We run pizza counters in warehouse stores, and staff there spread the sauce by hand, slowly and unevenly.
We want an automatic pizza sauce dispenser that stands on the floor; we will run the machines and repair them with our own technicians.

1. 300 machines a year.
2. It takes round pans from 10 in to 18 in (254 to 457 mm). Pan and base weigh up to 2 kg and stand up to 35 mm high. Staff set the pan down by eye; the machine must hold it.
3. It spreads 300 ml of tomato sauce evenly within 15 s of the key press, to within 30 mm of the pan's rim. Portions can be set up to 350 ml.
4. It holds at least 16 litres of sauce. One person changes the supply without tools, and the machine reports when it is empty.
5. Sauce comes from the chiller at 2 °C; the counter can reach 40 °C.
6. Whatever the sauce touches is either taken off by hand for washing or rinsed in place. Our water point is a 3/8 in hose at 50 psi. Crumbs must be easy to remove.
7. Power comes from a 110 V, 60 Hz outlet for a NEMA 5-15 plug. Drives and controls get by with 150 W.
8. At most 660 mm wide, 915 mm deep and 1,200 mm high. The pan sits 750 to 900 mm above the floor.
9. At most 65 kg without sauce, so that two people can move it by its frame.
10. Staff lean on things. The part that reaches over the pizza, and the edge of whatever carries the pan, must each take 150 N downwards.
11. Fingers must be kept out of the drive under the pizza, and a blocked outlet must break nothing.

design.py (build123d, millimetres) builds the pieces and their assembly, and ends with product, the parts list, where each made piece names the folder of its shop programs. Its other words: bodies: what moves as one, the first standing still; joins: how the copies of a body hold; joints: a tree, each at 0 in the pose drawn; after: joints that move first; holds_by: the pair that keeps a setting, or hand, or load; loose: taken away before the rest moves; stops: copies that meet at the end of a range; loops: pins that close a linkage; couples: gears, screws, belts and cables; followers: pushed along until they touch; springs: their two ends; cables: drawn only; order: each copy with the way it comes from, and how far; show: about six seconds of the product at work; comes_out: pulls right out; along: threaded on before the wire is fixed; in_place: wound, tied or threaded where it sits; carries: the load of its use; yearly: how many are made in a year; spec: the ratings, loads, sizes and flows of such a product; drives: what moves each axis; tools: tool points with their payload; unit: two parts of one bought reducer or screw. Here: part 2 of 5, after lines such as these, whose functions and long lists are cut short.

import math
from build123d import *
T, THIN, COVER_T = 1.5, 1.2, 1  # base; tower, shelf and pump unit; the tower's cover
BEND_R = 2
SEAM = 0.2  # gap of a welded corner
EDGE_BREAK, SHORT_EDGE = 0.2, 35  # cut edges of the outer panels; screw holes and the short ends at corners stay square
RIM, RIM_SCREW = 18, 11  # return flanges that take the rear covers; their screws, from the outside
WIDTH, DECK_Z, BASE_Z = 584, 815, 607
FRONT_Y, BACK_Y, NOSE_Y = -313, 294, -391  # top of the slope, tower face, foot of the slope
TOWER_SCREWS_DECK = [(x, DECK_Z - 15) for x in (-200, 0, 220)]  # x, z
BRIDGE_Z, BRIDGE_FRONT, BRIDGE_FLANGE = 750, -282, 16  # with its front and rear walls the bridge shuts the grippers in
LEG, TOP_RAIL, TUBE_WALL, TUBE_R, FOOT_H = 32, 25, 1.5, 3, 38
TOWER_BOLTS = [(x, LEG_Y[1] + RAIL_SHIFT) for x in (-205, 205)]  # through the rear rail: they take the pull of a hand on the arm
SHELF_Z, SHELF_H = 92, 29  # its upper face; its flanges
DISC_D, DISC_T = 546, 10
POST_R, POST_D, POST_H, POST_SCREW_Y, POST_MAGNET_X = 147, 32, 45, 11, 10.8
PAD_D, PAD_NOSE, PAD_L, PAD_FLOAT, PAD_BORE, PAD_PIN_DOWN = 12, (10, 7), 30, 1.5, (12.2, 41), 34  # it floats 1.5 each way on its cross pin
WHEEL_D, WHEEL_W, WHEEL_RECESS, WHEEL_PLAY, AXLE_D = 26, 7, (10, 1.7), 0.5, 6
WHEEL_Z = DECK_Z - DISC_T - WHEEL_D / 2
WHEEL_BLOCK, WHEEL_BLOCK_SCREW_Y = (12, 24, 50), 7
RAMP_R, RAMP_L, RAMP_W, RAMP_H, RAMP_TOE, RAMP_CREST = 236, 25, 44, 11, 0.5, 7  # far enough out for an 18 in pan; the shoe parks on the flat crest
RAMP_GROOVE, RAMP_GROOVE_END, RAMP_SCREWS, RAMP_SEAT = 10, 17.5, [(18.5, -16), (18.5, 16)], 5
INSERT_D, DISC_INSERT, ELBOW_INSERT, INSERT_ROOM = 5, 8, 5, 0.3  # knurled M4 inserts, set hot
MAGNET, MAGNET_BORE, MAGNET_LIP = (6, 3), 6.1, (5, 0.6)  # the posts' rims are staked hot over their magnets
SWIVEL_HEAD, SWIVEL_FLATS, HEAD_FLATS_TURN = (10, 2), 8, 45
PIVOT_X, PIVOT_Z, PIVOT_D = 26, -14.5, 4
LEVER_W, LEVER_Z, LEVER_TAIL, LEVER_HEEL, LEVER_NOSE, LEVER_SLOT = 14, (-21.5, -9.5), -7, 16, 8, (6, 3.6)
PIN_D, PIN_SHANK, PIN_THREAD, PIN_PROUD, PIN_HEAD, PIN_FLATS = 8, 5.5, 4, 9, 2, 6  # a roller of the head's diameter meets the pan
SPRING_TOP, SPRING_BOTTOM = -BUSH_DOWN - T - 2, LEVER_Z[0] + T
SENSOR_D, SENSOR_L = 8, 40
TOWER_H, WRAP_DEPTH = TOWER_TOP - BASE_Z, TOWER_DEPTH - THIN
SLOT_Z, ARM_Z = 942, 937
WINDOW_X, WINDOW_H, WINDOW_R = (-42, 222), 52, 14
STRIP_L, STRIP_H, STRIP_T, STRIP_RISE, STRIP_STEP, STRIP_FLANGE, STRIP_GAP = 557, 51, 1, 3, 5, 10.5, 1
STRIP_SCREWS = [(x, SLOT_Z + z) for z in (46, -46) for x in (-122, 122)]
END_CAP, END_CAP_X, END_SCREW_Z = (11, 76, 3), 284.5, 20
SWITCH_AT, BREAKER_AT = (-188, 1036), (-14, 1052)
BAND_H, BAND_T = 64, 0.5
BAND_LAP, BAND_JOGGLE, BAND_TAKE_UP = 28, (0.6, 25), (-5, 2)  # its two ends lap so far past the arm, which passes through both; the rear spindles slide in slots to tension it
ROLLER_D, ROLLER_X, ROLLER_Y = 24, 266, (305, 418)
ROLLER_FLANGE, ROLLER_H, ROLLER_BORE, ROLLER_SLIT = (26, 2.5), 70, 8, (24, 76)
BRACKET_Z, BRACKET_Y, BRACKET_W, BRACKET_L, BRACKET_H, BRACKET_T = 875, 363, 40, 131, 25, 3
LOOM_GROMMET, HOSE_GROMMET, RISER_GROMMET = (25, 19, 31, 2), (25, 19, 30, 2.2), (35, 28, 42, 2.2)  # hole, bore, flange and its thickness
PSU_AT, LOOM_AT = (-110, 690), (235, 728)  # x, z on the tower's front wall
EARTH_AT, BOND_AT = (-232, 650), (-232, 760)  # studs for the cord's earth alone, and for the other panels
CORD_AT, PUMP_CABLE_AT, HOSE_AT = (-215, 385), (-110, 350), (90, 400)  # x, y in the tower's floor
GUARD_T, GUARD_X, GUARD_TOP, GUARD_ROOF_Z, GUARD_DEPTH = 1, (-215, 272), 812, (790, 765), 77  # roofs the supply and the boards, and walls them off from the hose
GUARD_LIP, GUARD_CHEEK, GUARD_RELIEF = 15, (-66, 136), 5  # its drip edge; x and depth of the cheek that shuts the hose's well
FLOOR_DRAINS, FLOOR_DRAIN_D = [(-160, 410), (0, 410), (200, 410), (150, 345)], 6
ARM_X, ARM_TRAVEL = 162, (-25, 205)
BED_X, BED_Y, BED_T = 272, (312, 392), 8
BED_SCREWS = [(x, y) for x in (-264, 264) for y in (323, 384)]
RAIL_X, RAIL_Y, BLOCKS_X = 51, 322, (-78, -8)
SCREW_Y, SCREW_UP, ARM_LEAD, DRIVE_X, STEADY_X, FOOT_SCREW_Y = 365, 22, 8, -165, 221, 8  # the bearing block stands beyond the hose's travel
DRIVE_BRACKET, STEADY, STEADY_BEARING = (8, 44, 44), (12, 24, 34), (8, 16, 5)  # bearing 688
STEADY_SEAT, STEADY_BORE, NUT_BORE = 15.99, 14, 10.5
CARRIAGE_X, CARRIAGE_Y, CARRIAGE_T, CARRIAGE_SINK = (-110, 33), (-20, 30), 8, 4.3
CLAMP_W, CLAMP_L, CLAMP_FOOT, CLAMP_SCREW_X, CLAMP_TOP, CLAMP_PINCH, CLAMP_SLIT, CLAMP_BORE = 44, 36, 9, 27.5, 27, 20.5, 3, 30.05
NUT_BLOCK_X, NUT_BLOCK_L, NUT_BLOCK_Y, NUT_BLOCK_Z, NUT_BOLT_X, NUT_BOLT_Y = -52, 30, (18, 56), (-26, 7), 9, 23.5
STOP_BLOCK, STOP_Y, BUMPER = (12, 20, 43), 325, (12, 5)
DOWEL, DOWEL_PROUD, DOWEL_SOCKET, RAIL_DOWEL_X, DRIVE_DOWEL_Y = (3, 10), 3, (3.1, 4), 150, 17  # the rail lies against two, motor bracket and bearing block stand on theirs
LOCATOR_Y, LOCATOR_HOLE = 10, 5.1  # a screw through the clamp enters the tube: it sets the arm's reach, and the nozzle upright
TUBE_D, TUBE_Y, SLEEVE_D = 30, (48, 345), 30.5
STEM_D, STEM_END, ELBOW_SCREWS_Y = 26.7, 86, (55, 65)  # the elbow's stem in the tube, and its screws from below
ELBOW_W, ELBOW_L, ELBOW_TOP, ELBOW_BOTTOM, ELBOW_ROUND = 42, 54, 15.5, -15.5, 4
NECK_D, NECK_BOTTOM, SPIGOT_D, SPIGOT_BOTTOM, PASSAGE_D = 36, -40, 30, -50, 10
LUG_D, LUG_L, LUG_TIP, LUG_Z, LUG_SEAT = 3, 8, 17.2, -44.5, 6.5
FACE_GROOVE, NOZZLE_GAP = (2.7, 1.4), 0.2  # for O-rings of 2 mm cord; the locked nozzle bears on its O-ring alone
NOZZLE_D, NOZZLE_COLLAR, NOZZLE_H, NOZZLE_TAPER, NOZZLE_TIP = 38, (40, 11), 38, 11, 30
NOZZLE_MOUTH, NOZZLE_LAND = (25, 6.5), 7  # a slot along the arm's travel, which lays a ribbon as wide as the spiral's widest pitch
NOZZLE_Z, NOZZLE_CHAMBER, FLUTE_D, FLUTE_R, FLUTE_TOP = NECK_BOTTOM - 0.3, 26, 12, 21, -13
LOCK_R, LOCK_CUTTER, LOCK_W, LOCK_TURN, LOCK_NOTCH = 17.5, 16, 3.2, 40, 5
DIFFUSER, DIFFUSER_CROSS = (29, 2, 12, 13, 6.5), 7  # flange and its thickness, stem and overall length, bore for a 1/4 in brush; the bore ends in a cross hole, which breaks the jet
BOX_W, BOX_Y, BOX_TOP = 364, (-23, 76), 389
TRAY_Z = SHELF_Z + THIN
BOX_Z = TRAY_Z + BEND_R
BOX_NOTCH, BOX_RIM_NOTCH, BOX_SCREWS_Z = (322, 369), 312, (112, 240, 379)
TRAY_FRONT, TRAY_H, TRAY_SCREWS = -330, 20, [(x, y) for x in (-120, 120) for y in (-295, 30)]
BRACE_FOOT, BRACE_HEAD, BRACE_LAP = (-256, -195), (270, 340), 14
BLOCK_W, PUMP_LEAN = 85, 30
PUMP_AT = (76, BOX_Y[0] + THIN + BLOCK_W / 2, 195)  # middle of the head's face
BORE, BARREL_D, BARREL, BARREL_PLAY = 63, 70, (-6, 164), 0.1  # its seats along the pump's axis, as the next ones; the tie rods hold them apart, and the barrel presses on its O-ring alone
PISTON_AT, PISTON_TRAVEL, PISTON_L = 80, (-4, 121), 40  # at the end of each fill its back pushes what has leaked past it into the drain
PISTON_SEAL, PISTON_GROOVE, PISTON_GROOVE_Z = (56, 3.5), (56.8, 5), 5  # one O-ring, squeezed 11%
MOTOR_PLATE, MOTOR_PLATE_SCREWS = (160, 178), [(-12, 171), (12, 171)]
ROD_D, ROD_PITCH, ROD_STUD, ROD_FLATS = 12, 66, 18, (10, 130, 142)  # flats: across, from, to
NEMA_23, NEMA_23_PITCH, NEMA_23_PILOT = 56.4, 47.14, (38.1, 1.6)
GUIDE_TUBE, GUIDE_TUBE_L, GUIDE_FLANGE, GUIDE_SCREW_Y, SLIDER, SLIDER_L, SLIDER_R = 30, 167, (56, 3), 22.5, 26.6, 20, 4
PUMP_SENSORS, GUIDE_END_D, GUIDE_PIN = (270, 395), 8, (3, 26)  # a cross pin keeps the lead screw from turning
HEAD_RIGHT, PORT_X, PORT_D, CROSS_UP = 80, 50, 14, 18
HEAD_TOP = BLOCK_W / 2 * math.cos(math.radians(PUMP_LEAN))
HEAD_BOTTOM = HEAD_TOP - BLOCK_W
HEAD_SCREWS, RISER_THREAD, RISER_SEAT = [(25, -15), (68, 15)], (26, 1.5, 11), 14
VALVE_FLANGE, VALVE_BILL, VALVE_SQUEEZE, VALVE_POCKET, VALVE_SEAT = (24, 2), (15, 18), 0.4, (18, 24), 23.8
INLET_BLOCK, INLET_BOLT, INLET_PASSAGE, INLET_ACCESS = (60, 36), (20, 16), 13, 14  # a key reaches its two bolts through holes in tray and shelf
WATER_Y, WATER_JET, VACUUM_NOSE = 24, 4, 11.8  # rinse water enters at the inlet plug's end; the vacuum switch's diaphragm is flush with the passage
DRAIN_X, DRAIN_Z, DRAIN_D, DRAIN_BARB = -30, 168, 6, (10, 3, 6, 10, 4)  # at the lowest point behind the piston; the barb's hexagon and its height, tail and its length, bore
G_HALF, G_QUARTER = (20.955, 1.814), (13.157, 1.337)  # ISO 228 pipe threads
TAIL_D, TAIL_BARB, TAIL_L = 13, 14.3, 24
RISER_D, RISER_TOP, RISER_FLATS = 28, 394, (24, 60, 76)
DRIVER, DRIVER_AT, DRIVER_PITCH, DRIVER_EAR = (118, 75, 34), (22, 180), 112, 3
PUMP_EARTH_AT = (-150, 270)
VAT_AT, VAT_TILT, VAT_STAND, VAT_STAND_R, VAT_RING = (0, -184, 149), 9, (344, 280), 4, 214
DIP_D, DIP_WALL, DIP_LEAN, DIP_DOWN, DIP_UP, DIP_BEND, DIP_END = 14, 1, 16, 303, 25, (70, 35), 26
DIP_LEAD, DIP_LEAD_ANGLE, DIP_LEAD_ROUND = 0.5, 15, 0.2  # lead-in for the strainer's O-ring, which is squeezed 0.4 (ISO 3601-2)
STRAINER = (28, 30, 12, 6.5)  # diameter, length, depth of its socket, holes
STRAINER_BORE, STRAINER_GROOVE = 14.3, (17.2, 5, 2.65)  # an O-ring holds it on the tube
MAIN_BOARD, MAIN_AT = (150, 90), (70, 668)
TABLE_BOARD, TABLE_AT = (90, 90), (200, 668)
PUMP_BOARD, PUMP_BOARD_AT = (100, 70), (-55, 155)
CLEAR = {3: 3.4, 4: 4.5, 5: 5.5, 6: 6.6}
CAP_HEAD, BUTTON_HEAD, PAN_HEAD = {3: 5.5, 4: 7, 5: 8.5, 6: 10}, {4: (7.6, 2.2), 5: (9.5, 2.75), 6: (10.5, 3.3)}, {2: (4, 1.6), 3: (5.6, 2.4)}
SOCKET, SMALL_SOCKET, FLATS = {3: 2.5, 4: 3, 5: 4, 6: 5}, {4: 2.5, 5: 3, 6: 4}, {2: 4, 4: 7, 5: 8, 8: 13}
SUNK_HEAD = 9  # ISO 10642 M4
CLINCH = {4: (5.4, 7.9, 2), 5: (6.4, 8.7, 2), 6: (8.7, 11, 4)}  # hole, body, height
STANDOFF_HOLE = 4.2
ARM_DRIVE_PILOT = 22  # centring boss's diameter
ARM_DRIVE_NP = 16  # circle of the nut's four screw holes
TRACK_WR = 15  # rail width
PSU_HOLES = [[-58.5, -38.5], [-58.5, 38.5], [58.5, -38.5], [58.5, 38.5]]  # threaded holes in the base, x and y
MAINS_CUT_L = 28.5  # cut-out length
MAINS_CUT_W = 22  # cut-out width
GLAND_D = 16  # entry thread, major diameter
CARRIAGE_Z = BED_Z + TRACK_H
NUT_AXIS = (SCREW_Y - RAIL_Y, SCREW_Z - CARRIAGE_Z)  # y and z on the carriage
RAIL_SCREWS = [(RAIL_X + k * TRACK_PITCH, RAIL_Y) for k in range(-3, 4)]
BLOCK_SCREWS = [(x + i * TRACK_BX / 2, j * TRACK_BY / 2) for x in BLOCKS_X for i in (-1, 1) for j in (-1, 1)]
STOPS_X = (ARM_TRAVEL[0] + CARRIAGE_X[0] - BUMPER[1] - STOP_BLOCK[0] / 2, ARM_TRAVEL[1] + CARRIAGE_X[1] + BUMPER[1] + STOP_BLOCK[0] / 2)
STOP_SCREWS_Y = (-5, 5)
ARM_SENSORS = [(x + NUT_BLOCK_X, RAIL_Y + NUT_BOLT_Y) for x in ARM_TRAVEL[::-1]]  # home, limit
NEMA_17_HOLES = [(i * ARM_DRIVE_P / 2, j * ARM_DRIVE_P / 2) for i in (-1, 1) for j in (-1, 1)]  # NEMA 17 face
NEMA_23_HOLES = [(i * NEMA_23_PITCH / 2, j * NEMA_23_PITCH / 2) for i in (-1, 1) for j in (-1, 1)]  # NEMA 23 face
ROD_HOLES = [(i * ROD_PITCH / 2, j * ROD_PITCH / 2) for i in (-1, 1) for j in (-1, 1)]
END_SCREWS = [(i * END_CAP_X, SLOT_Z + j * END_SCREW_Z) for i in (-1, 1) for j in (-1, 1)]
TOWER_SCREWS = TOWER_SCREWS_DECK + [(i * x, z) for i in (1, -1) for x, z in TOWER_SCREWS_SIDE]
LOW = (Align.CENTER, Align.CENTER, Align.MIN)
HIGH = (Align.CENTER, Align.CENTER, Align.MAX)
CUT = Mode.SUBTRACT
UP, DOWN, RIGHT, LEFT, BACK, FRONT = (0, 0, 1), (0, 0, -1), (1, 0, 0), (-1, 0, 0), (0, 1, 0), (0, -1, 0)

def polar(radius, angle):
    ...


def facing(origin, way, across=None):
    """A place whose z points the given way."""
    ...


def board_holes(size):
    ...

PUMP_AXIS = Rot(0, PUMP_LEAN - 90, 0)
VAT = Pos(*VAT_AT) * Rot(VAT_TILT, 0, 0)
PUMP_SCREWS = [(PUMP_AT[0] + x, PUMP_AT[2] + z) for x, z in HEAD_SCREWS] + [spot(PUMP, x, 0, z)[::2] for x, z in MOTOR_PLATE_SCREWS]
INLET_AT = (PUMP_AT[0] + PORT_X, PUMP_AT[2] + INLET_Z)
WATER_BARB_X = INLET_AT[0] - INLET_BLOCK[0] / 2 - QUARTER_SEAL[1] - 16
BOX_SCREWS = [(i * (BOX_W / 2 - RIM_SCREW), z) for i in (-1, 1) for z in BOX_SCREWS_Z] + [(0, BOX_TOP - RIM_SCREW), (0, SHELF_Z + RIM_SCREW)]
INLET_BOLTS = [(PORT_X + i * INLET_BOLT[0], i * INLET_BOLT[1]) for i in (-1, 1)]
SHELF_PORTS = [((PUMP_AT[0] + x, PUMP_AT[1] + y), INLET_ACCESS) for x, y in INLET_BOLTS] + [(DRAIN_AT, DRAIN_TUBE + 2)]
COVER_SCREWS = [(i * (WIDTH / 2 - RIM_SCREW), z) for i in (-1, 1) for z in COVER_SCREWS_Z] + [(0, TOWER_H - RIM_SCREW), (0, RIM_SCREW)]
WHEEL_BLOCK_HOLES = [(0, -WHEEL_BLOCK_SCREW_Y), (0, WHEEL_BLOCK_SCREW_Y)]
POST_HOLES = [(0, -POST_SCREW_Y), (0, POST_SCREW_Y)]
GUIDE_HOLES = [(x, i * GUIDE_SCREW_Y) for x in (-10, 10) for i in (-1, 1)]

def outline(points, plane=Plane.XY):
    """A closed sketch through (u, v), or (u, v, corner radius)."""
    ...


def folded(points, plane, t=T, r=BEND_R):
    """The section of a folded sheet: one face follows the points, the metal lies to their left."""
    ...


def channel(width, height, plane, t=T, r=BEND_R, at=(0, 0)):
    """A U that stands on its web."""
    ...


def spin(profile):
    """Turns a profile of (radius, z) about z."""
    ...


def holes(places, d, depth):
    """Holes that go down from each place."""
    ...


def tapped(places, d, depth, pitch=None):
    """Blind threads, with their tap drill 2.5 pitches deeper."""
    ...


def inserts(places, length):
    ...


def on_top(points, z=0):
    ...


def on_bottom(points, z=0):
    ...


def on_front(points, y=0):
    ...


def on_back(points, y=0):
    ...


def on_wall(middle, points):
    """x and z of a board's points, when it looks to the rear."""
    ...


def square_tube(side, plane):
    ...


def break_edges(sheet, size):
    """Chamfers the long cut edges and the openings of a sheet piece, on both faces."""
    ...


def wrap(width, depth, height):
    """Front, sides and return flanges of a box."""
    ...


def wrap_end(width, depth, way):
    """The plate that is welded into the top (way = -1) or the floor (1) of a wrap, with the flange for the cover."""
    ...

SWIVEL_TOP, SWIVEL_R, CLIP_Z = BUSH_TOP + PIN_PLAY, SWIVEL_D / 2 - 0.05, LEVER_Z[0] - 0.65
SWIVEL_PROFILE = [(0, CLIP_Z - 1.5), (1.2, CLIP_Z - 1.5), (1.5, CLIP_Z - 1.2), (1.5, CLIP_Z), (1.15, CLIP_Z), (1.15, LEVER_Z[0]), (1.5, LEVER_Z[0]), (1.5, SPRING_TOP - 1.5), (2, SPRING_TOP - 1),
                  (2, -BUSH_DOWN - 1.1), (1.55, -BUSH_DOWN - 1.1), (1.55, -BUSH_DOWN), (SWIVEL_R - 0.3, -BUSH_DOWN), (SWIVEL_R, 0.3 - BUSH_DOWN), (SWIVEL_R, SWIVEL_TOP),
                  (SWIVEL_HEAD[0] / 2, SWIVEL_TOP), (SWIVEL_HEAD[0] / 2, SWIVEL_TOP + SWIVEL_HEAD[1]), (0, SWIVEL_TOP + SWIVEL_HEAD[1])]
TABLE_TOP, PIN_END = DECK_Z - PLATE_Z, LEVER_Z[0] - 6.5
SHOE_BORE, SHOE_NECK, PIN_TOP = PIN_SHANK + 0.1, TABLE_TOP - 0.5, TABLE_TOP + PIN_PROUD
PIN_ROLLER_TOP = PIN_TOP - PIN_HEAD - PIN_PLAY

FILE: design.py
PIN_ROLLER_PROFILE = [(SHOE_BORE / 2, SHOE_NECK), (PIN_D / 2, SHOE_NECK), (PIN_D / 2, PIN_ROLLER_TOP), (SHOE_BORE / 2, PIN_ROLLER_TOP)]
PIN_PROFILE = [(0, PIN_END), (PIN_THREAD / 2 - 0.5, PIN_END), (PIN_THREAD / 2, PIN_END + 0.5), (PIN_THREAD / 2, LEVER_Z[0]), (PIN_THREAD / 2 - 0.45, LEVER_Z[0]), (PIN_THREAD / 2 - 0.45, SPRING_BOTTOM),
               (PIN_SHANK / 2, SPRING_BOTTOM), (PIN_SHANK / 2, PIN_TOP - PIN_HEAD), (PIN_D / 2, PIN_TOP - PIN_HEAD), (PIN_D / 2, PIN_TOP, 0.8), (0, PIN_TOP)]
WHEEL_PROFILE = [(AXLE_D / 2, -WHEEL_W / 2), (WHEEL_D / 2, -WHEEL_W / 2, 1), (WHEEL_D / 2, WHEEL_W / 2, 1), (WHEEL_RECESS[0] / 2, WHEEL_W / 2), (WHEEL_RECESS[0] / 2, WHEEL_W / 2 - WHEEL_RECESS[1]), (AXLE_D / 2, WHEEL_W / 2 - WHEEL_RECESS[1])]
PAD_PROFILE = [(0, 0), (PAD_NOSE[0] / 2 - 0.5, 0), (PAD_NOSE[0] / 2, 0.5), (PAD_NOSE[0] / 2, PAD_NOSE[1]), (PAD_D / 2, PAD_NOSE[1] + 1), (PAD_D / 2, PAD_L - 0.5), (PAD_D / 2 - 0.5, PAD_L), (0, PAD_L)]
PAD_DOWN = DECK_Z - DISC_T - BRIDGE_Z
PAD_ROOM = PAD_BORE[1] - POST_H + PAD_DOWN - PAD_L  # the spring's fitted length
PAD_EYE = facing((PAD_D / 2, 0, PAD_DOWN - PAD_PIN_DOWN), RIGHT)
POST_PROFILE = [(0, -POST_H), (POST_D / 2 - 0.5, -POST_H), (POST_D / 2, 0.5 - POST_H), (POST_D / 2, 0), (0, 0)]
RAMP_SECTION = [(0, 0), (0, -RAMP_TOE), (RAMP_L - RAMP_CREST, -RAMP_H), (RAMP_L, -RAMP_H), (RAMP_L, 0)]


def make_turned(profile):
    """Pins, wheels, rollers and the other pieces that are wholly round."""
    with BuildPart() as piece:
        spin(profile)
    return piece.part


def spanner_flats(across, bottom, top, turn=0):
    """Two flats on a round piece, facing x or so many degrees on."""
    with Locations((0, 0, bottom)):
        with PolarLocations(across, 2, turn):
            Box(across, 2 * across, top - bottom, align=LOW, mode=CUT)


def make_swivel_pin():
    with BuildPart() as pin:
        spin(SWIVEL_PROFILE)
        spanner_flats(SWIVEL_FLATS, SWIVEL_TOP, SWIVEL_TOP + SWIVEL_HEAD[1], HEAD_FLATS_TURN)
    return pin.part


def make_gripper_pin():
    with BuildPart() as pin:
        spin(PIN_PROFILE)
        spanner_flats(PIN_FLATS, PIN_TOP - PIN_HEAD, PIN_TOP, HEAD_FLATS_TURN)
    return pin.part


def make_spring(d, wire, length):
    with BuildPart() as spring:
        Cylinder(d / 2, length, align=LOW)
        Cylinder(d / 2 - wire, length, align=LOW, mode=CUT)
    return spring.part


def make_drag_pad():
    with BuildPart() as pad:
        spin(PAD_PROFILE)
        holes([PAD_EYE], PIVOT_D + 2 * PAD_FLOAT, PAD_D)
    return pad.part


def make_wheel_block():
    with BuildPart() as block:
        Box(*WHEEL_BLOCK, align=LOW)
        holes([facing((WHEEL_BLOCK[0] / 2, 0, WHEEL_Z - BRIDGE_Z), RIGHT)], AXLE_D, WHEEL_BLOCK[0])
        tapped(on_bottom(WHEEL_BLOCK_HOLES), 4, 12)
    return block.part


def make_post(mouth=MAGNET_LIP[0]):
    """mouth: of the magnet's seat, as staked."""
    with BuildPart() as post:
        spin(POST_PROFILE)
        holes(on_bottom([(0, 0)], -POST_H), *PAD_BORE)
        holes(on_top(POST_HOLES), CLEAR[4], POST_H)
        holes([facing((POST_D / 2, 0, -PAD_PIN_DOWN), RIGHT)], PIVOT_D, POST_D)
        holes(on_bottom([(POST_MAGNET_X, 0)], -POST_H), mouth, MAGNET_LIP[1])
        holes(on_bottom([(POST_MAGNET_X, 0)], MAGNET_LIP[1] - POST_H), MAGNET_BORE, MAGNET[1])
    return post.part


def make_ramp():
    with BuildPart() as ramp:
        extrude(outline(RAMP_SECTION, Plane.XZ), RAMP_W / 2, both=True)
        with BuildSketch():
            SlotCenterToCenter(2 * RAMP_GROOVE_END, RAMP_GROOVE)
        extrude(amount=-RAMP_H, mode=CUT)
        holes(on_top(RAMP_SCREWS), CLEAR[4], RAMP_H)
        holes(on_top(RAMP_SCREWS, -RAMP_SEAT), 8, RAMP_H)
    return ramp.part


# Tower
def make_tower_wrap(edge=EDGE_BREAK):
    def wall(points):
        return on_front([(x, z - BASE_Z) for x, z in points])

    with BuildPart() as tower:
        wrap(WIDTH, WRAP_DEPTH, TOWER_H)
        with BuildSketch(Plane.XZ):
            with Locations((sum(WINDOW_X) / 2, SLOT_Z - BASE_Z)):
                RectangleRounded(WINDOW_X[1] - WINDOW_X[0], WINDOW_H, WINDOW_R)
            with Locations((-ROLLER_X, SLOT_Z - BASE_Z), (ROLLER_X, SLOT_Z - BASE_Z)):
                RectangleRounded(*ROLLER_SLIT, 2)
            with Locations((SWITCH_AT[0], SWITCH_AT[1] - BASE_Z)):
                Rectangle(MAINS_CUT_W, MAINS_CUT_L)
        extrude(amount=-THIN, mode=CUT)
        holes(wall([BREAKER_AT]), 10.2, THIN)
        holes(wall(STRIP_SCREWS + END_SCREWS), CLINCH[4][0], THIN)
        holes(wall(TOWER_SCREWS), 7, THIN)
        holes(wall(on_wall(PSU_AT, PSU_HOLES)), CLEAR[3], THIN)
        holes(wall(on_wall(MAIN_AT, board_holes(MAIN_BOARD)) + on_wall(TABLE_AT, board_holes(TABLE_BOARD))), STANDOFF_HOLE, THIN)
        holes(wall([EARTH_AT, BOND_AT]), 4, THIN)
        holes(wall([LOOM_AT]), LOOM_GROMMET[0], THIN)
        holes(on_back(COVER_SCREWS[:6], WRAP_DEPTH), CLINCH[4][0], THIN)
        break_edges(tower, edge)
    return tower.part


def make_tower_top():
    with BuildPart() as top:
        wrap_end(WIDTH, WRAP_DEPTH, -1)
    return top.part


def make_tower_floor():
    with BuildPart() as floor:
        wrap_end(WIDTH, WRAP_DEPTH, 1)
        for (x, y), d in ((CORD_AT, GLAND_D + 0.2), (PUMP_CABLE_AT, GLAND_D + 0.2), (HOSE_AT, HOSE_GROMMET[0]), *[(at, CLINCH[6][0]) for at in TOWER_BOLTS], *[(at, FLOOR_DRAIN_D) for at in FLOOR_DRAINS]):
            holes([Pos(x, y - BACK_Y, THIN)], d, THIN)
    return floor.part


def make_tower_cover(edge=EDGE_BREAK):
    with BuildPart() as cover:
        with BuildSketch():
            RectangleRounded(WIDTH - 4, TOWER_H, 3, align=(Align.CENTER, Align.MIN))
            with Locations(*COVER_SCREWS):
                Circle(2.9, mode=CUT)
            with Locations((-110, 80), (-110, TOWER_H - 60)):  # vents behind the supply
                with GridLocations(12, 0, 14, 1):
                    SlotOverall(40, 4, rotation=90, mode=CUT)
        extrude(amount=COVER_T)
        holes([Pos(BOND_AT[0], BOND_AT[1] - BASE_Z, COVER_T)], 4, COVER_T)
        break_edges(cover, edge)
    return cover.part


def make_splash_guard():
    """The origin lies on the inside of the tower's front wall, at floor level."""
    (left, right), (high, low), (cheek, rear), bottom = GUARD_X, GUARD_ROOF_Z, GUARD_CHEEK, BASE_Z + THIN + SEAM
    with BuildPart() as guard:
        extrude(folded([(0, GUARD_TOP), (0, high), (GUARD_DEPTH, low), (GUARD_DEPTH, bottom)], Plane.YZ.offset(left), GUARD_T), right - left)
        with Locations((cheek + BEND_R + GUARD_T, 0, low - GUARD_LIP)):
            Box(WIDTH, rear, TOWER_H, align=(Align.MAX, Align.MIN, Align.MAX), mode=CUT)
        extrude(folded([(cheek, rear), (cheek, GUARD_DEPTH), (0, GUARD_DEPTH)], Plane.XY.offset(bottom), GUARD_T), low - GUARD_LIP - GUARD_RELIEF - bottom)
        holes(on_front(TOWER_SCREWS_DECK), CLEAR[5], GUARD_T)
    return guard.part


BRACKET_POSTS = [(ROLLER_X, y - BRACKET_Y) for y in ROLLER_Y]


def make_bed_bracket(hand):
    x = WIDTH / 2 - THIN
    with BuildPart() as bracket:
        extrude(folded([(x, -BRACKET_H), (x, 0), (x - BRACKET_W, 0)], Plane.XZ, BRACKET_T, BRACKET_T), BRACKET_L / 2, both=True)
        holes(on_top(BRACKET_POSTS[:1]), CLEAR[5], BRACKET_T)
        with BuildSketch():
            with Locations((ROLLER_X, BRACKET_POSTS[1][1] + sum(BAND_TAKE_UP) / 2)):
                SlotCenterToCenter(BAND_TAKE_UP[1] - BAND_TAKE_UP[0], CLEAR[5], rotation=90)
        extrude(amount=-BRACKET_T, mode=CUT)
        holes(on_top([(u, y - BRACKET_Y) for u, y in BED_SCREWS[2:]]), CLINCH[5][0], BRACKET_T)
        if hand < 0:
            mirror(about=Plane.YZ, mode=Mode.REPLACE)
    return bracket.part


def make_face_strip(hand, edge=EDGE_BREAK):
    """The upper strip (1) or the lower (-1); the origin lies on the tower's face, at the slot's height."""
    step = STRIP_H - STRIP_FLANGE
    with BuildPart() as strip:
        extrude(folded([(-STRIP_RISE, STRIP_GAP / 2), (-STRIP_RISE, step - STRIP_STEP), (0, step), (0, STRIP_H)], Plane.YZ, STRIP_T, STRIP_T), STRIP_L / 2, both=True)
        with BuildSketch(Plane.XZ):
            with Locations((sum(WINDOW_X) / 2, 0)):
                RectangleRounded(WINDOW_X[1] - WINDOW_X[0], WINDOW_H, WINDOW_R)
        extrude(amount=2 * STRIP_RISE, mode=CUT)
        holes(on_back([(x, z - SLOT_Z) for x, z in STRIP_SCREWS[:2]]), CLEAR[4], STRIP_T)
        break_edges(strip, edge)
        if hand < 0:
            mirror(about=Plane.XY, mode=Mode.REPLACE)
    return strip.part


def make_end_cap():
    with BuildPart() as cap:
        with BuildSketch():
            RectangleRounded(*END_CAP[:2], 1)
            with Locations((0, -END_SCREW_Z), (0, END_SCREW_Z)):
                Circle(CLEAR[4] / 2, mode=CUT)
        extrude(amount=END_CAP[2])
    return cap.part


def make_shield_band():
    """An open strip of limp belting, as it lies round the rollers."""
    x, (front, rear) = ROLLER_X + ROLLER_D / 2 + BAND_T, (ROLLER_Y[0] - ROLLER_D / 2 - BAND_T, ROLLER_Y[1] + ROLLER_D / 2 + BAND_T)
    start, end, (step, run) = ARM_X - BAND_LAP, ARM_X + BAND_LAP, BAND_JOGGLE
    with BuildPart() as band:
        extrude(folded([(start, front - step), (end, front - step), (end + run, front), (x, front), (x, rear), (-x, rear), (-x, front), (end, front)], Plane.XY, BAND_T, ROLLER_D / 2), BAND_H / 2, both=True)
        holes(on_front([(ARM_X, ARM_Z - SLOT_Z)], front - step), TUBE_D + 0.4, step + BAND_T)
    return band.part


ROLLER_END, ROLLER_RIM = ROLLER_H / 2, ROLLER_H / 2 - ROLLER_FLANGE[1]
ROLLER_PROFILE = [(ROLLER_BORE / 2, -ROLLER_END), (ROLLER_FLANGE[0] / 2, -ROLLER_END), (ROLLER_FLANGE[0] / 2, -ROLLER_RIM), (ROLLER_D / 2, -ROLLER_RIM),
                  (ROLLER_D / 2, ROLLER_RIM), (ROLLER_FLANGE[0] / 2, ROLLER_RIM), (ROLLER_FLANGE[0] / 2, ROLLER_END), (ROLLER_BORE / 2, ROLLER_END)]
SPINDLE_SEAT, SPINDLE_R = SLOT_Z - ROLLER_END - BRACKET_Z, ROLLER_BORE / 2 - 0.1
SPINDLE_FLATS = (10, 14, 26)  # across, from, to
SPINDLE_CLIP = SPINDLE_SEAT + ROLLER_H + 0.5
SPINDLE_PROFILE = [(0, 0), (6, 0), (6, SPINDLE_SEAT), (SPINDLE_R, SPINDLE_SEAT), (SPINDLE_R, SPINDLE_CLIP), (3, SPINDLE_CLIP), (3, SPINDLE_CLIP + 0.8), (SPINDLE_R, SPINDLE_CLIP + 0.8),
                   (SPINDLE_R, SPINDLE_CLIP + 2.3), (SPINDLE_R - 0.5, SPINDLE_CLIP + 2.8), (0, SPINDLE_CLIP + 2.8)]


def make_roller_spindle():
    with BuildPart() as spindle:
        spin(SPINDLE_PROFILE)
        spanner_flats(*SPINDLE_FLATS)
        tapped(on_bottom([(0, 0)]), 5, 10)
    return spindle.part


# Arm actuator
STOP_SCREWS = [(x, STOP_Y + y) for x in STOPS_X for y in STOP_SCREWS_Y]
FOOT_SCREWS = [(x, SCREW_Y + i * FOOT_SCREW_Y) for x in (DRIVE_X + DRIVE_BRACKET[0] / 2, STEADY_X + STEADY[0] / 2) for i in (-1, 1)]


BED_DOWELS = ([(RAIL_X + i * RAIL_DOWEL_X, RAIL_Y + (TRACK_WR + DOWEL[0]) / 2) for i in (-1, 1)]
              + [(DRIVE_X + DRIVE_BRACKET[0] / 2, SCREW_Y + i * DRIVE_DOWEL_Y) for i in (-1, 1)] + [(STEADY_X + STEADY[0] / 2, SCREW_Y)])


def make_actuator_bed():
    with BuildPart() as bed:
        with BuildSketch():
            with Locations((0, sum(BED_Y) / 2)):
                Rectangle(2 * BED_X, BED_Y[1] - BED_Y[0])
        extrude(amount=-BED_T)
        holes(on_top(FOOT_SCREWS), CLEAR[4], BED_T)
        holes(on_top(RAIL_SCREWS + STOP_SCREWS), 4, BED_T)
        holes(on_top(ARM_SENSORS), SENSOR_D, BED_T)
        holes(on_top(BED_SCREWS), CLEAR[6], BED_T)
        holes(on_top(BED_DOWELS), DOWEL[0], BED_T)
    return bed.part


CLAMP_SCREWS = [(-CLAMP_SCREW_X, 0), (CLAMP_SCREW_X, 0)]
NUT_BOLTS = [(NUT_BLOCK_X + i * NUT_BOLT_X, NUT_BOLT_Y) for i in (-1, 1)]
NUT_SCREWS = [polar(ARM_DRIVE_NP / 2, a) for a in (45, 135, 225, 315)]
NUT_SEAT = facing((NUT_BLOCK_X + NUT_BLOCK_L / 2, *NUT_AXIS), RIGHT)


def make_carriage_plate():
    (left, right), (front, rear) = CARRIAGE_X, CARRIAGE_Y
    with BuildPart() as plate:
        extrude(outline([(left, front), (right, front), (right, rear), (left, rear)]), CARRIAGE_T)
        holes(on_top(BLOCK_SCREWS + NUT_BOLTS, CARRIAGE_T), CLEAR[4], CARRIAGE_T)
        holes(on_top(BLOCK_SCREWS, CARRIAGE_T), 8, CARRIAGE_SINK)
        holes(on_top(CLAMP_SCREWS, CARRIAGE_T), 5, CARRIAGE_T)
    return plate.part


CLAMP_BASE, LOCATOR = CARRIAGE_Z + CARRIAGE_T - ARM_Z, facing((-CLAMP_W / 2, LOCATOR_Y, 0), LEFT)


def make_arm_clamp():
    foot, x = CLAMP_BASE + CLAMP_FOOT, CLAMP_W / 2
    half = [(CARRIAGE_X[1], CLAMP_BASE), (CARRIAGE_X[1], foot), (x, foot), (x, CLAMP_TOP)]
    with BuildPart() as clamp:
        extrude(outline(half + [(-p[0], *p[1:]) for p in half[::-1]], Plane.XZ), CLAMP_L / 2, both=True)
        holes(on_front([(0, 0)], -CLAMP_L / 2), CLAMP_BORE, CLAMP_L)
        Box(CLAMP_SLIT, CLAMP_L, CLAMP_TOP, align=LOW, mode=CUT)
        holes(on_top(CLAMP_SCREWS, foot), CLEAR[5], CLAMP_FOOT)
        holes([facing((-x, 0, CLAMP_PINCH), LEFT)], CLEAR[5], x)
        holes([facing((-x, 0, CLAMP_PINCH), LEFT)], 5, CLAMP_W)
        holes([LOCATOR], 5, x)
    return clamp.part


def make_nut_block():
    (front, rear), (bottom, top), edge = NUT_BLOCK_Y, NUT_BLOCK_Z, CARRIAGE_Y[1]
    with BuildPart() as block:
        extrude(outline([(front, 0), (front, bottom), (rear, bottom), (rear, top), (edge, top), (edge, 0)], Plane.YZ.offset(NUT_BLOCK_X)), NUT_BLOCK_L / 2, both=True)
        holes([NUT_SEAT], NUT_BORE, NUT_BLOCK_L)
        tapped([NUT_SEAT * p for p in on_top(NUT_SCREWS)], 3, 7.5)
        tapped(on_top(NUT_BOLTS), 4, 9.5)
        holes(on_bottom([(NUT_BLOCK_X, NUT_BOLT_Y)], bottom), MAGNET_BORE, MAGNET[1])
    return block.part


def screw_block(size, dowels):
    """A block that stands on the bed, with two threads and its dowels' holes in its foot; the lead screw runs along z, and y points up."""
    thick, width, height = size
    with Locations((0, -SCREW_UP, 0)):
        Box(width, height, thick, align=(Align.CENTER, Align.MIN, Align.MIN))
    tapped(on_front([(i * FOOT_SCREW_Y, thick / 2) for i in (-1, 1)], -SCREW_UP), 4, 9.5)
    holes(on_front([(x, thick / 2) for x in dowels], -SCREW_UP), *DOWEL_SOCKET)


def make_drive_bracket():
    thick = DRIVE_BRACKET[0]
    with BuildPart() as bracket:
        screw_block(DRIVE_BRACKET, (-DRIVE_DOWEL_Y, DRIVE_DOWEL_Y))
        holes([Pos(0, 0, thick)], ARM_DRIVE_PILOT + 0.1, thick)
        holes(on_top(NEMA_17_HOLES, thick), CLEAR[3], thick)
    return bracket.part


def make_bearing_block():
    thick = STEADY[0]
    with BuildPart() as block:
        screw_block(STEADY, (0,))
        holes([Pos(0, 0, thick)], STEADY_BORE, thick)
        holes([Pos(0, 0, thick)], STEADY_SEAT, STEADY_BEARING[2])
    return block.part


def make_stop_block():
    with BuildPart() as stop:
        Box(*STOP_BLOCK, align=LOW)
        holes(on_top([(0, y) for y in STOP_SCREWS_Y], STOP_BLOCK[2]), CLEAR[4], STOP_BLOCK[2])
    return stop.part


# Arm and nozzle
ELBOW_SCREWS, TUBE_LOCATOR = [(0, y) for y in ELBOW_SCREWS_Y], facing((-TUBE_D / 2, RAIL_Y + LOCATOR_Y, 0), LEFT)


def make_arm_tube():
    with BuildPart() as tube:
        with BuildSketch(Plane.XZ.offset(-TUBE_Y[0])):
            Circle(TUBE_D / 2)
            Circle(TUBE_D / 2 - TUBE_WALL, mode=CUT)
        extrude(amount=TUBE_Y[0] - TUBE_Y[1])
        holes(on_bottom(ELBOW_SCREWS, -TUBE_D / 2), CLEAR[4], 2 * TUBE_WALL)
        holes([TUBE_LOCATOR], LOCATOR_HOLE, 2 * TUBE_WALL)
    return tube.part


LUG_HOLES = [facing((i * SPIGOT_D / 2, 0, LUG_Z), (i, 0, 0)) for i in (-1, 1)]
NOZZLE_SEAL, BARREL_SEAL = 18, 64  # bores of the O-rings that lie in faces
NOZZLE_SEAL_D, BARREL_SEAL_D = NOZZLE_SEAL + 0.6 + FACE_GROOVE[0], BARREL_SEAL + 2  # middles of their grooves; the nozzle's is stretched over its groove's inner wall, and so stays in it


def face_groove(place, d):
    with BuildSketch() as groove:
        Circle((d + FACE_GROOVE[0]) / 2)
        Circle((d - FACE_GROOVE[0]) / 2, mode=CUT)
    return place * groove.sketch


def elbow_section(bottom=ELBOW_BOTTOM):
    r = ELBOW_W / 2
    with BuildSketch() as section:
        with BuildLine():
            Polyline((-r, ELBOW_TOP - r), (-r, bottom), (r, bottom), (r, ELBOW_TOP - r))
            ThreePointArc((r, ELBOW_TOP - r), (0, ELBOW_TOP), (-r, ELBOW_TOP - r))
        make_face()
    return Plane.XZ * section.sketch


def make_elbow():
    rear = facing((0, STEM_END, 0), BACK)
    with BuildPart() as elbow:
        extrude(elbow_section(), ELBOW_L / 2, both=True)
        fillet(elbow.faces().sort_by(Axis.Y)[0].edges().filter_by(lambda e: e.center().Z > ELBOW_BOTTOM + 1), ELBOW_ROUND)
        spin([(0, ELBOW_BOTTOM), (NECK_D / 2, ELBOW_BOTTOM), (NECK_D / 2, NECK_BOTTOM), (SPIGOT_D / 2, NECK_BOTTOM), (SPIGOT_D / 2, SPIGOT_BOTTOM + 0.5), (SPIGOT_D / 2 - 0.5, SPIGOT_BOTTOM), (0, SPIGOT_BOTTOM)])
        stem = [(0, ELBOW_L / 2), (SLEEVE_D / 2, ELBOW_L / 2), (SLEEVE_D / 2, TUBE_Y[0]), (STEM_D / 2, TUBE_Y[0]), (STEM_D / 2, STEM_END - 0.5), (STEM_D / 2 - 0.5, STEM_END), (0, STEM_END)]
        revolve(outline(stem), Axis.Y)
        tapped([rear], G_QUARTER[0], 11.5, G_QUARTER[1])
        holes([rear], PASSAGE_D, STEM_END + PASSAGE_D / 2)
        inserts(on_bottom(ELBOW_SCREWS, -STEM_D / 2), ELBOW_INSERT)
        holes(on_bottom([(0, 0)], SPIGOT_BOTTOM), PASSAGE_D, -SPIGOT_BOTTOM)
        extrude(face_groove(Pos(0, 0, SPIGOT_BOTTOM), NOZZLE_SEAL_D), FACE_GROOVE[1], mode=CUT)
        holes(LUG_HOLES, LUG_D, LUG_SEAT)
    return elbow.part


NOZZLE_SEAT = SPIGOT_BOTTOM - NOZZLE_GAP - NOZZLE_Z
NOZZLE_BORE, LOCK_FLOOR = SPIGOT_D / 2 + 0.1, LUG_Z - NOZZLE_Z - LOCK_W + LUG_D / 2
NOZZLE_PROFILE = [(0, -NOZZLE_H), (NOZZLE_TIP / 2, -NOZZLE_H), (NOZZLE_D / 2, NOZZLE_TAPER - NOZZLE_H), (NOZZLE_D / 2, -NOZZLE_COLLAR[1]), (NOZZLE_COLLAR[0] / 2, -NOZZLE_COLLAR[1]), (NOZZLE_COLLAR[0] / 2, 0),
                  (NOZZLE_BORE + 0.5, 0), (NOZZLE_BORE, -0.5), (NOZZLE_BORE, NOZZLE_SEAT - 0.3), (DIFFUSER[0] / 2 + 0.1, NOZZLE_SEAT - 0.3), (DIFFUSER[0] / 2 + 0.1, NOZZLE_SEAT - DIFFUSER[1]),
                  (NOZZLE_CHAMBER / 2, NOZZLE_SEAT - DIFFUSER[1]), (NOZZLE_CHAMBER / 2, NOZZLE_LAND - NOZZLE_H), (0, NOZZLE_LAND - NOZZLE_H)]
DIFFUSER_PROFILE = [(0, -DIFFUSER[3]), (DIFFUSER[2] / 2 - 1, -DIFFUSER[3]), (DIFFUSER[2] / 2, 1 - DIFFUSER[3]), (DIFFUSER[2] / 2, -DIFFUSER[1]), (DIFFUSER[0] / 2, -DIFFUSER[1]), (DIFFUSER[0] / 2, 0), (0, 0)]
DIFFUSER_EYE = facing((DIFFUSER[2] / 2, 0, -DIFFUSER_CROSS), RIGHT)
FLUTES, LOCK_NOTCHES = [polar(FLUTE_R, a) for a in (45, 135, 225, 315)], [polar(NOZZLE_BORE + 0.2, a + LOCK_TURN) for a in (0, 180)]

def make_nozzle():
    swing = LOCK_R - LOCK_CUTTER / 2
    with BuildPart() as nozzle:
        spin(NOZZLE_PROFILE)
        with BuildSketch(Plane.XY.offset(-NOZZLE_H)):
            SlotOverall(*NOZZLE_MOUTH)
        extrude(amount=NOZZLE_LAND, mode=CUT)
        holes(on_top(FLUTES, FLUTE_TOP), FLUTE_D, NOZZLE_H)
        holes(on_top(LOCK_NOTCHES), LOCK_NOTCH, -LOCK_FLOOR)
        for a in (0, 180):  # twist lock
            with BuildSketch(Plane.XY.offset(LOCK_FLOOR)):
                SlotArc(Edge.make_circle(swing, start_angle=a, end_angle=a + LOCK_TURN), LOCK_CUTTER)
            extrude(amount=LOCK_W, mode=CUT)
    return nozzle.part


def make_nozzle_insert():
    with BuildPart() as insert:
        spin(DIFFUSER_PROFILE)
        holes([Pos()], DIFFUSER[4], DIFFUSER_CROSS)
        holes([DIFFUSER_EYE], DIFFUSER[4], DIFFUSER[2])
    return insert.part


# Pump unit
def make_pump_tray(edge=EDGE_BREAK):
    x, bend, rear = BOX_W / 2 + THIN, BEND_R + THIN, BOX_Y[1]
    with BuildPart() as tray:
        extrude(channel(2 * x, TRAY_H, Plane.XZ.offset(-TRAY_FRONT - bend), THIN), TRAY_FRONT - rear + 2 * bend)
        extrude(folded([(TRAY_FRONT, TRAY_H), (TRAY_FRONT, 0), (0, 0)], Plane.YZ, THIN), x - bend, both=True)
        extrude(folded([(0, 0), (rear, 0), (rear, RIM)], Plane.YZ, THIN), BOX_W / 2 - RIM - SEAM, both=True)
        holes(on_top(TRAY_SCREWS, THIN), CLINCH[6][0], THIN)
        for at, d in SHELF_PORTS:
            holes([Pos(*at, THIN)], d, THIN)
        holes(on_back([(0, RIM_SCREW)], rear), CLINCH[4][0], THIN)
        break_edges(tray, edge)
    return tray.part


DRIVER_STUDS = [(DRIVER_AT[0], DRIVER_AT[1] + i * DRIVER_PITCH / 2) for i in (-1, 1)]


def make_pump_box():
    def lowered(points):
        return [(x, z - BOX_Z) for x, z in points]

    depth = BOX_Y[1] - BOX_Y[0]
    with BuildPart() as box:
        wrap(BOX_W, depth, BOX_TOP - BOX_Z)
        with Locations((-BOX_W / 2, PUMP_AT[1] - BOX_Y[0] - GUIDE_TUBE / 2 - 2, BOX_NOTCH[0] - BOX_Z)):  # the guide tube slides in from the rear
            Box(2 * RIM, depth, BOX_NOTCH[1] - BOX_NOTCH[0], align=Align.MIN, mode=CUT)
        with Locations((-BOX_W / 2, depth - 2 * BEND_R, BOX_RIM_NOTCH - BOX_Z)):
            Box(2 * RIM, depth, BOX_NOTCH[1] - BOX_RIM_NOTCH, align=Align.MIN, mode=CUT)
        holes(on_front(lowered(PUMP_SCREWS)), 8, THIN)
        holes(on_front(lowered(on_wall(PUMP_BOARD_AT, board_holes(PUMP_BOARD)))), STANDOFF_HOLE, THIN)
        holes(on_front(lowered([PUMP_EARTH_AT])), 4, THIN)
        holes([facing((-BOX_W / 2, y - BOX_Y[0], z), LEFT) for y, z in lowered(DRIVER_STUDS)], 4, THIN)
        holes(on_back(lowered(BOX_SCREWS[:6]), depth), CLINCH[4][0], THIN)
    return box.part


BOX_CABLE_AT = (-20, 50)


def make_pump_box_top():
    with BuildPart() as top:
        wrap_end(BOX_W, BOX_Y[1] - BOX_Y[0], -1)
        holes([Pos(INLET_AT[0], PUMP_AT[1] - BOX_Y[0])], RISER_GROMMET[0], THIN)
        holes([Pos(BOX_CABLE_AT[0], BOX_CABLE_AT[1] - BOX_Y[0])], GLAND_D + 0.2, THIN)
    return top.part


def make_pump_cover(edge=EDGE_BREAK):
    x, half = BOX_W / 2 + SEAM + THIN, BOX_W / 2 + SEAM - BEND_R
    with BuildPart() as cover:
        with Locations((0, 0, SHELF_Z + 1)):
            Box(2 * half, THIN, BOX_TOP - SHELF_Z - 1, align=(Align.CENTER, Align.MIN, Align.MIN))
        extrude(folded([(0, THIN), (-x, THIN), (-x, -32)], Plane.XY.offset(BOX_RIM_NOTCH - 2), THIN), BOX_NOTCH[1] - BOX_RIM_NOTCH + 4)  # closes the notch
        holes(on_front(BOX_SCREWS), 5.8, THIN)
        holes(on_front([INLET_AT]), 24, THIN)
        holes(on_front([(WATER_BARB_X, INLET_AT[1])]), 16, THIN)
        break_edges(cover, edge)
    return cover.part


def make_brace(edge=EDGE_BREAK):
    foot, head = SHELF_Z + TRAY_H, BOX_Y[0]
    with BuildPart() as brace:
        extrude(outline([(BRACE_FOOT[0], foot), (BRACE_FOOT[1], foot), (head, BRACE_HEAD[0]), (head + BRACE_LAP, BRACE_HEAD[0]), (head + BRACE_LAP, BRACE_HEAD[1]), (head, BRACE_HEAD[1])], Plane.YZ), T)
        break_edges(brace, edge)
    return brace.part


def make_vat_stand(edge=EDGE_BREAK):
    x, y, bend = VAT_STAND[0] / 2, VAT_STAND[1] / 2, VAT_STAND_R + T
    with BuildPart() as stand:
        extrude(folded([(x, -90), (x, 0), (-x, 0), (-x, -90)], Plane.XZ.offset(y - bend), T, VAT_STAND_R), bend - 2 * y)
        extrude(folded([(0, 0), (-y, 0), (-y, -22)], Plane.YZ, T, VAT_STAND_R), x - bend, both=True)
        split(bisect_by=Plane(VAT.inverse() * Pos(0, 0, TRAY_Z)), keep=Keep.TOP)
        holes([Pos()], VAT_RING + 1, T)
        break_edges(stand, edge)
    return stand.part


HEAD_SECTION = [(HEAD_TOP * math.tan(math.radians(PUMP_LEAN)), HEAD_TOP), (HEAD_BOTTOM * math.tan(math.radians(PUMP_LEAN)), HEAD_BOTTOM), (HEAD_RIGHT, HEAD_BOTTOM), (HEAD_RIGHT, HEAD_TOP)]
CROSS_DEEP = (PORT_X - CROSS_UP * math.sin(math.radians(PUMP_LEAN))) / math.cos(math.radians(PUMP_LEAN))


def make_pump_head():
    top, bottom = on_top([(PORT_X, 0)], HEAD_TOP), on_bottom([(PORT_X, 0)], HEAD_BOTTOM)
    with BuildPart() as head:
        extrude(outline(HEAD_SECTION, Plane.XZ), BLOCK_W / 2, both=True)
        holes([PUMP_AXIS], BARREL_D + 0.2, -BARREL[0])
        extrude(face_groove(PUMP_AXIS * Pos(0, 0, BARREL[0]), BARREL_SEAL_D), -FACE_GROOVE[1], mode=CUT)
        holes([PUMP_AXIS * Pos(CROSS_UP, 0, 0)], PORT_D, CROSS_DEEP)
        tapped([PUMP_AXIS * p for p in on_top(ROD_HOLES)], 8, ROD_STUD + 1.5)
        holes(top, PORT_D, HEAD_TOP - HEAD_BOTTOM)
        holes(top, RISER_THREAD[0] - RISER_THREAD[1], RISER_SEAT)
        holes(top, RISER_THREAD[0], RISER_THREAD[2])
        holes(bottom, *VALVE_POCKET)
        holes(bottom, VALVE_SEAT, VALVE_FLANGE[1] - VALVE_SQUEEZE)
        tapped(on_bottom(INLET_BOLTS, HEAD_BOTTOM), 6, 17)
        tapped(on_front(HEAD_SCREWS, -BLOCK_W / 2), 6, 15)
    return head.part


INLET_DEEP = BLOCK_W / 2 + 4
WATER_PORT, VACUUM_PORT = (facing((-INLET_BLOCK[0] / 2, y, 0), LEFT) for y in (WATER_Y, 0))


def make_inlet_block():
    width, height = INLET_BLOCK
    bolts, rear = [(x - PORT_X, y) for x, y in INLET_BOLTS], on_back([(0, 0)], BLOCK_W / 2)
    with BuildPart() as block:
        Box(width, BLOCK_W, height)
        tapped(rear, G_HALF[0], 16, G_HALF[1])
        holes(rear, INLET_PASSAGE, INLET_DEEP)
        holes([Pos(0, 0, height / 2)], INLET_PASSAGE, height / 2)
        tapped([WATER_PORT, VACUUM_PORT], G_QUARTER[0], 11.5, G_QUARTER[1])
        holes([WATER_PORT], WATER_JET, width / 2)
        holes([VACUUM_PORT], VACUUM_NOSE, width / 2)
        holes(on_bottom(bolts, -height / 2), CLEAR[6], height)
        holes(on_bottom(bolts, -height / 2), 11, 6.5)
    return block.part


BARREL_END = BARREL[0] + BARREL_PLAY
BARREL_PROFILE = [(BORE / 2, BARREL_END), (BARREL_D / 2 - 0.3, BARREL_END), (BARREL_D / 2, BARREL_END + 0.3), (BARREL_D / 2, BARREL[1] - 0.3), (BARREL_D / 2 - 0.3, BARREL[1]), (BORE / 2 + 1, BARREL[1]), (BORE / 2, BARREL[1] - 3)]
PISTON_R, PISTON_THREAD = BORE / 2 - 0.15, 18
PISTON_PROFILE = [(0, 0), (PISTON_R - 0.5, 0), (PISTON_R, 1),
                  (PISTON_R, PISTON_GROOVE_Z), (PISTON_GROOVE[0] / 2, PISTON_GROOVE_Z), (PISTON_GROOVE[0] / 2, PISTON_GROOVE_Z + PISTON_GROOVE[1]), (PISTON_R, PISTON_GROOVE_Z + PISTON_GROOVE[1]),
                  (PISTON_R, PISTON_L - 1), (PISTON_R - 0.5, PISTON_L), (0, PISTON_L)]
ROD_L = MOTOR_PLATE[0]
ROD_PROFILE = [(0, -ROD_STUD), (3.2, -ROD_STUD), (4, 0.8 - ROD_STUD), (4, -2), (3.1, -2), (3.1, 0), (ROD_D / 2, 0), (ROD_D / 2, ROD_L - 0.5), (ROD_D / 2 - 0.5, ROD_L), (0, ROD_L)]
RISER_L, RISER_NOSE = RISER_TOP - PUMP_AT[2] - HEAD_TOP, VALVE_FLANGE[1] - VALVE_SQUEEZE - RISER_SEAT
RISER_BORE, RISER_POCKET = 12, (17, 22)
RISER_PROFILE = [(RISER_BORE / 2, RISER_NOSE + RISER_POCKET[1]), (RISER_POCKET[0] / 2, RISER_NOSE + RISER_POCKET[1]), (RISER_POCKET[0] / 2, RISER_NOSE), (11.9, RISER_NOSE), (11.9, -9.6), (RISER_THREAD[0] / 2, -8.5),
                 (RISER_THREAD[0] / 2, -2.5), (11.9, -2.5), (11.9, 0), (RISER_D / 2, 0), (RISER_D / 2, RISER_L - 0.5), (RISER_D / 2 - 0.5, RISER_L), (RISER_BORE / 2, RISER_L)]


def make_piston():
    with BuildPart() as piston:
        spin(PISTON_PROFILE)
        tapped([Pos(0, 0, PISTON_L)], 8, PISTON_THREAD)
    return piston.part


def make_tie_rod():
    with BuildPart() as rod:
        spin(ROD_PROFILE)
        spanner_flats(*ROD_FLATS)
        tapped([Pos(0, 0, ROD_L)], 6, 16)
    return rod.part


def make_riser():
    with BuildPart() as riser:
        spin(RISER_PROFILE)
        spanner_flats(*RISER_FLATS)
        tapped([Pos(0, 0, RISER_L)], G_HALF[0], 16, G_HALF[1])
    return riser.part


ROD_SINK, DRAIN_PORT, DRAIN_SUMP = 6.5, facing((-BLOCK_W / 2, 0, DRAIN_Z), LEFT), facing((DRAIN_X, 0, BARREL[1]), DOWN)
SUMP_DEEP = DRAIN_Z + DRAIN_D / 2 - BARREL[1]


def make_motor_plate():
    front, back = MOTOR_PLATE
    with BuildPart() as plate:
        with Locations((0, 0, front)):
            Box(BLOCK_W, BLOCK_W, back - front, align=LOW)
        holes(on_bottom([(0, 0)], front), BARREL_D + 0.2, BARREL[1] - front)
        holes([Pos(0, 0, back)], NEMA_23_PILOT[0] + 0.1, back - front)
        holes(on_top(ROD_HOLES, back), CLEAR[6], back - front)
        holes(on_top(ROD_HOLES, back), 11, ROD_SINK)
        tapped(on_top(NEMA_23_HOLES, back), 5, 9)
        tapped(on_front(MOTOR_PLATE_SCREWS, -BLOCK_W / 2), 6, 15)
        holes([DRAIN_SUMP], DRAIN_D, SUMP_DEEP)  # vents and drains the room behind the piston
        tapped([DRAIN_PORT], 6, 7.5)
        holes([DRAIN_PORT], 5, BLOCK_W / 2 + DRAIN_X)
    return plate.part


def make_guide_flange():
    with BuildPart() as flange:
        with BuildSketch():
            RectangleRounded(GUIDE_FLANGE[0], GUIDE_FLANGE[0], 6)
            RectangleRounded(GUIDE_TUBE - 2 * TUBE_WALL, GUIDE_TUBE - 2 * TUBE_WALL, TUBE_R - TUBE_WALL, mode=CUT)
            with Locations(*GUIDE_HOLES):
                Circle(CLEAR[4] / 2, mode=CUT)
        extrude(amount=GUIDE_FLANGE[1])
    return flange.part


def make_guide_tube():
    with BuildPart() as tube:
        extrude(square_tube(GUIDE_TUBE, Plane.XY), GUIDE_TUBE_L)
    return tube.part


def make_guide_block():
    with BuildPart() as block:
        with BuildSketch():
            RectangleRounded(SLIDER, SLIDER, SLIDER_R)
        extrude(amount=SLIDER_L)
        holes([Pos(0, 0, SLIDER_L)], GUIDE_END_D + 0.1, SLIDER_L)
        holes(on_back([(0, SLIDER_L / 2)], SLIDER / 2), GUIDE_PIN[0], SLIDER)
        holes([facing((SLIDER / 2, 0, SLIDER_L / 2), RIGHT)], MAGNET_BORE, MAGNET[1])  # the tube shuts the magnet in
    return block.part


DIP_TIP = (0, DIP_BEND[1] * (1 - math.cos(math.radians(DIP_BEND[0]))) + DIP_END * math.sin(math.radians(DIP_BEND[0])),
           DIP_UP + DIP_BEND[1] * math.sin(math.radians(DIP_BEND[0])) + DIP_END * math.cos(math.radians(DIP_BEND[0])))
DIP_LEAD_L = DIP_LEAD / math.tan(math.radians(DIP_LEAD_ANGLE))


def make_suction_tube():
    with BuildPart() as tube:
        with BuildLine(Plane.YZ):
            rise = Line((0, -DIP_DOWN), (0, DIP_UP))
            bend = JernArc((0, DIP_UP), (0, 1), DIP_BEND[1], -DIP_BEND[0])
            Line(bend @ 1, DIP_TIP[1:])
        with BuildSketch(Plane.XY.offset(-DIP_DOWN)):
            Circle(DIP_D / 2)
            Circle(DIP_D / 2 - DIP_WALL, mode=CUT)
        sweep()
        foot = tube.faces().sort_by(Axis.Z)[0]
        chamfer(foot.outer_wire().edges(), DIP_LEAD, DIP_LEAD_L, reference=foot)
        fillet(tube.faces().filter_by(GeomType.CONE).edges().filter_by(GeomType.CIRCLE), DIP_LEAD_ROUND)
    return tube.part


TAIL_PROFILE = [(TAIL_D / 2, 0), *[p for z in (TAIL_L - 12, TAIL_L - 6) for p in ((TAIL_D / 2, z), (TAIL_BARB / 2, z), (TAIL_BARB / 2, z + 1))], (TAIL_D / 2, TAIL_L)]
STRAINER_END = STRAINER[2] - STRAINER[1]
STRAINER_PROFILE = [(0, STRAINER_END), (STRAINER[0] / 2 - 2, STRAINER_END), (STRAINER[0] / 2, STRAINER_END + 2), (STRAINER[0] / 2, STRAINER[2]), (STRAINER_BORE / 2 + 0.5, STRAINER[2]), (STRAINER_BORE / 2, STRAINER[2] - 0.5),
                    (STRAINER_BORE / 2, sum(STRAINER_GROOVE[1:])), (STRAINER_GROOVE[0] / 2, sum(STRAINER_GROOVE[1:])), (STRAINER_GROOVE[0] / 2, STRAINER_GROOVE[1]), (STRAINER_BORE / 2, STRAINER_GROOVE[1]),
                    (STRAINER_BORE / 2, 0), (DIP_D / 2 - DIP_WALL, 0), (DIP_D / 2 - DIP_WALL, STRAINER_END + 3), (0, STRAINER_END + 3)]
STRAINER_HOLES = [facing((*polar(STRAINER[0] / 2, a), STRAINER_END / 2), (*polar(1, a), 0), UP) for a in range(0, 360, 90)]


def make_strainer():
    with BuildPart() as strainer:
        spin(STRAINER_PROFILE)
        holes(STRAINER_HOLES, STRAINER[3], STRAINER[0] / 2)
    return strainer.part


# Bought: fasteners and seals
def hex_socket(flats, z, depth):
    with BuildSketch() as socket:
        RegularPolygon(flats / 2, 6, major_radius=False)
    extrude(Pos(0, 0, z) * socket.sketch, -depth, mode=CUT)


def make_cap_screw(d, length):
    with BuildPart() as screw:
        spin([(0, -length), (d / 2, -length), (d / 2, 0), (CAP_HEAD[d] / 2, 0), (CAP_HEAD[d] / 2, 0.9 * d), (CAP_HEAD[d] / 2 - 0.1 * d, d), (0, d)])
        hex_socket(SOCKET[d], d, 0.6 * d)
    return screw.part


def make_button_screw(d, length):
    head, high = BUTTON_HEAD[d]
    with BuildPart() as screw:
        spin([(0, -length), (d / 2, -length), (d / 2, 0), (head / 2, 0), (head / 2, 0.15 * high), (0.4 * head, 0.65 * high), (0.24 * head, high), (0, high)])
        hex_socket(SMALL_SOCKET[d], high, 0.7 * high)
    return screw.part


def make_sunk_screw(length):
    with BuildPart() as screw:
        spin([(0, -length), (2, -length), (2, 2 - SUNK_HEAD / 2), (SUNK_HEAD / 2, 0), (0, 0)])
        hex_socket(SMALL_SOCKET[4], 0, 1.5)
    return screw.part


def make_pan_screw(d, length):
    head, high = PAN_HEAD[d]
    with BuildPart() as screw:
        spin([(0, -length), (d / 2, -length), (d / 2, 0), (head / 2, 0), (head / 2, high, high / 2), (0, high)])
        with Locations(Pos(0, 0, high), Pos(0, 0, high) * Rot(0, 0, 90)):
            Box(head / 2, d / 5, high / 2, align=HIGH, mode=CUT)
    return screw.part


def make_nut(d, height):
    with BuildPart() as nut:
        with BuildSketch():
            RegularPolygon(FLATS[d] / 2, 6, major_radius=False)
            Circle(d / 2, mode=CUT)
        extrude(amount=height)
    return nut.part


def make_ring(bore, outside, height):
    return make_turned([(bore / 2, 0), (outside / 2, 0), (outside / 2, height), (bore / 2, height)])


def make_clinch_nut(d):
    hole, body, height = CLINCH[d]
    return make_turned([(d / 2, -0.9), (hole / 2, -0.9), (hole / 2, 0), (body / 2, 0), (body / 2, height), (d / 2, height)])


def make_rod(d, length):
    return make_turned([(0, 0), (d / 2, 0), (d / 2, length), (0, length)])


def make_dowel():
    r, length = DOWEL[0] / 2, DOWEL[1]
    return make_turned([(0, 0), (r - 0.3, 0), (r, 0.3), (r, length - 0.3), (r - 0.3, length), (0, length)])


def make_insert(length):
    return make_turned([(2, -length), (INSERT_D / 2, -length), (INSERT_D / 2, 0), (2, 0)])


def make_e_clip(groove, outside, thickness):
    with BuildPart() as clip:
        with BuildSketch():
            Circle(outside / 2)
            Circle(groove / 2, mode=CUT)
            Rectangle(outside, 0.8 * groove, align=(Align.MIN, Align.CENTER), mode=CUT)
        extrude(amount=thickness)
    return clip.part
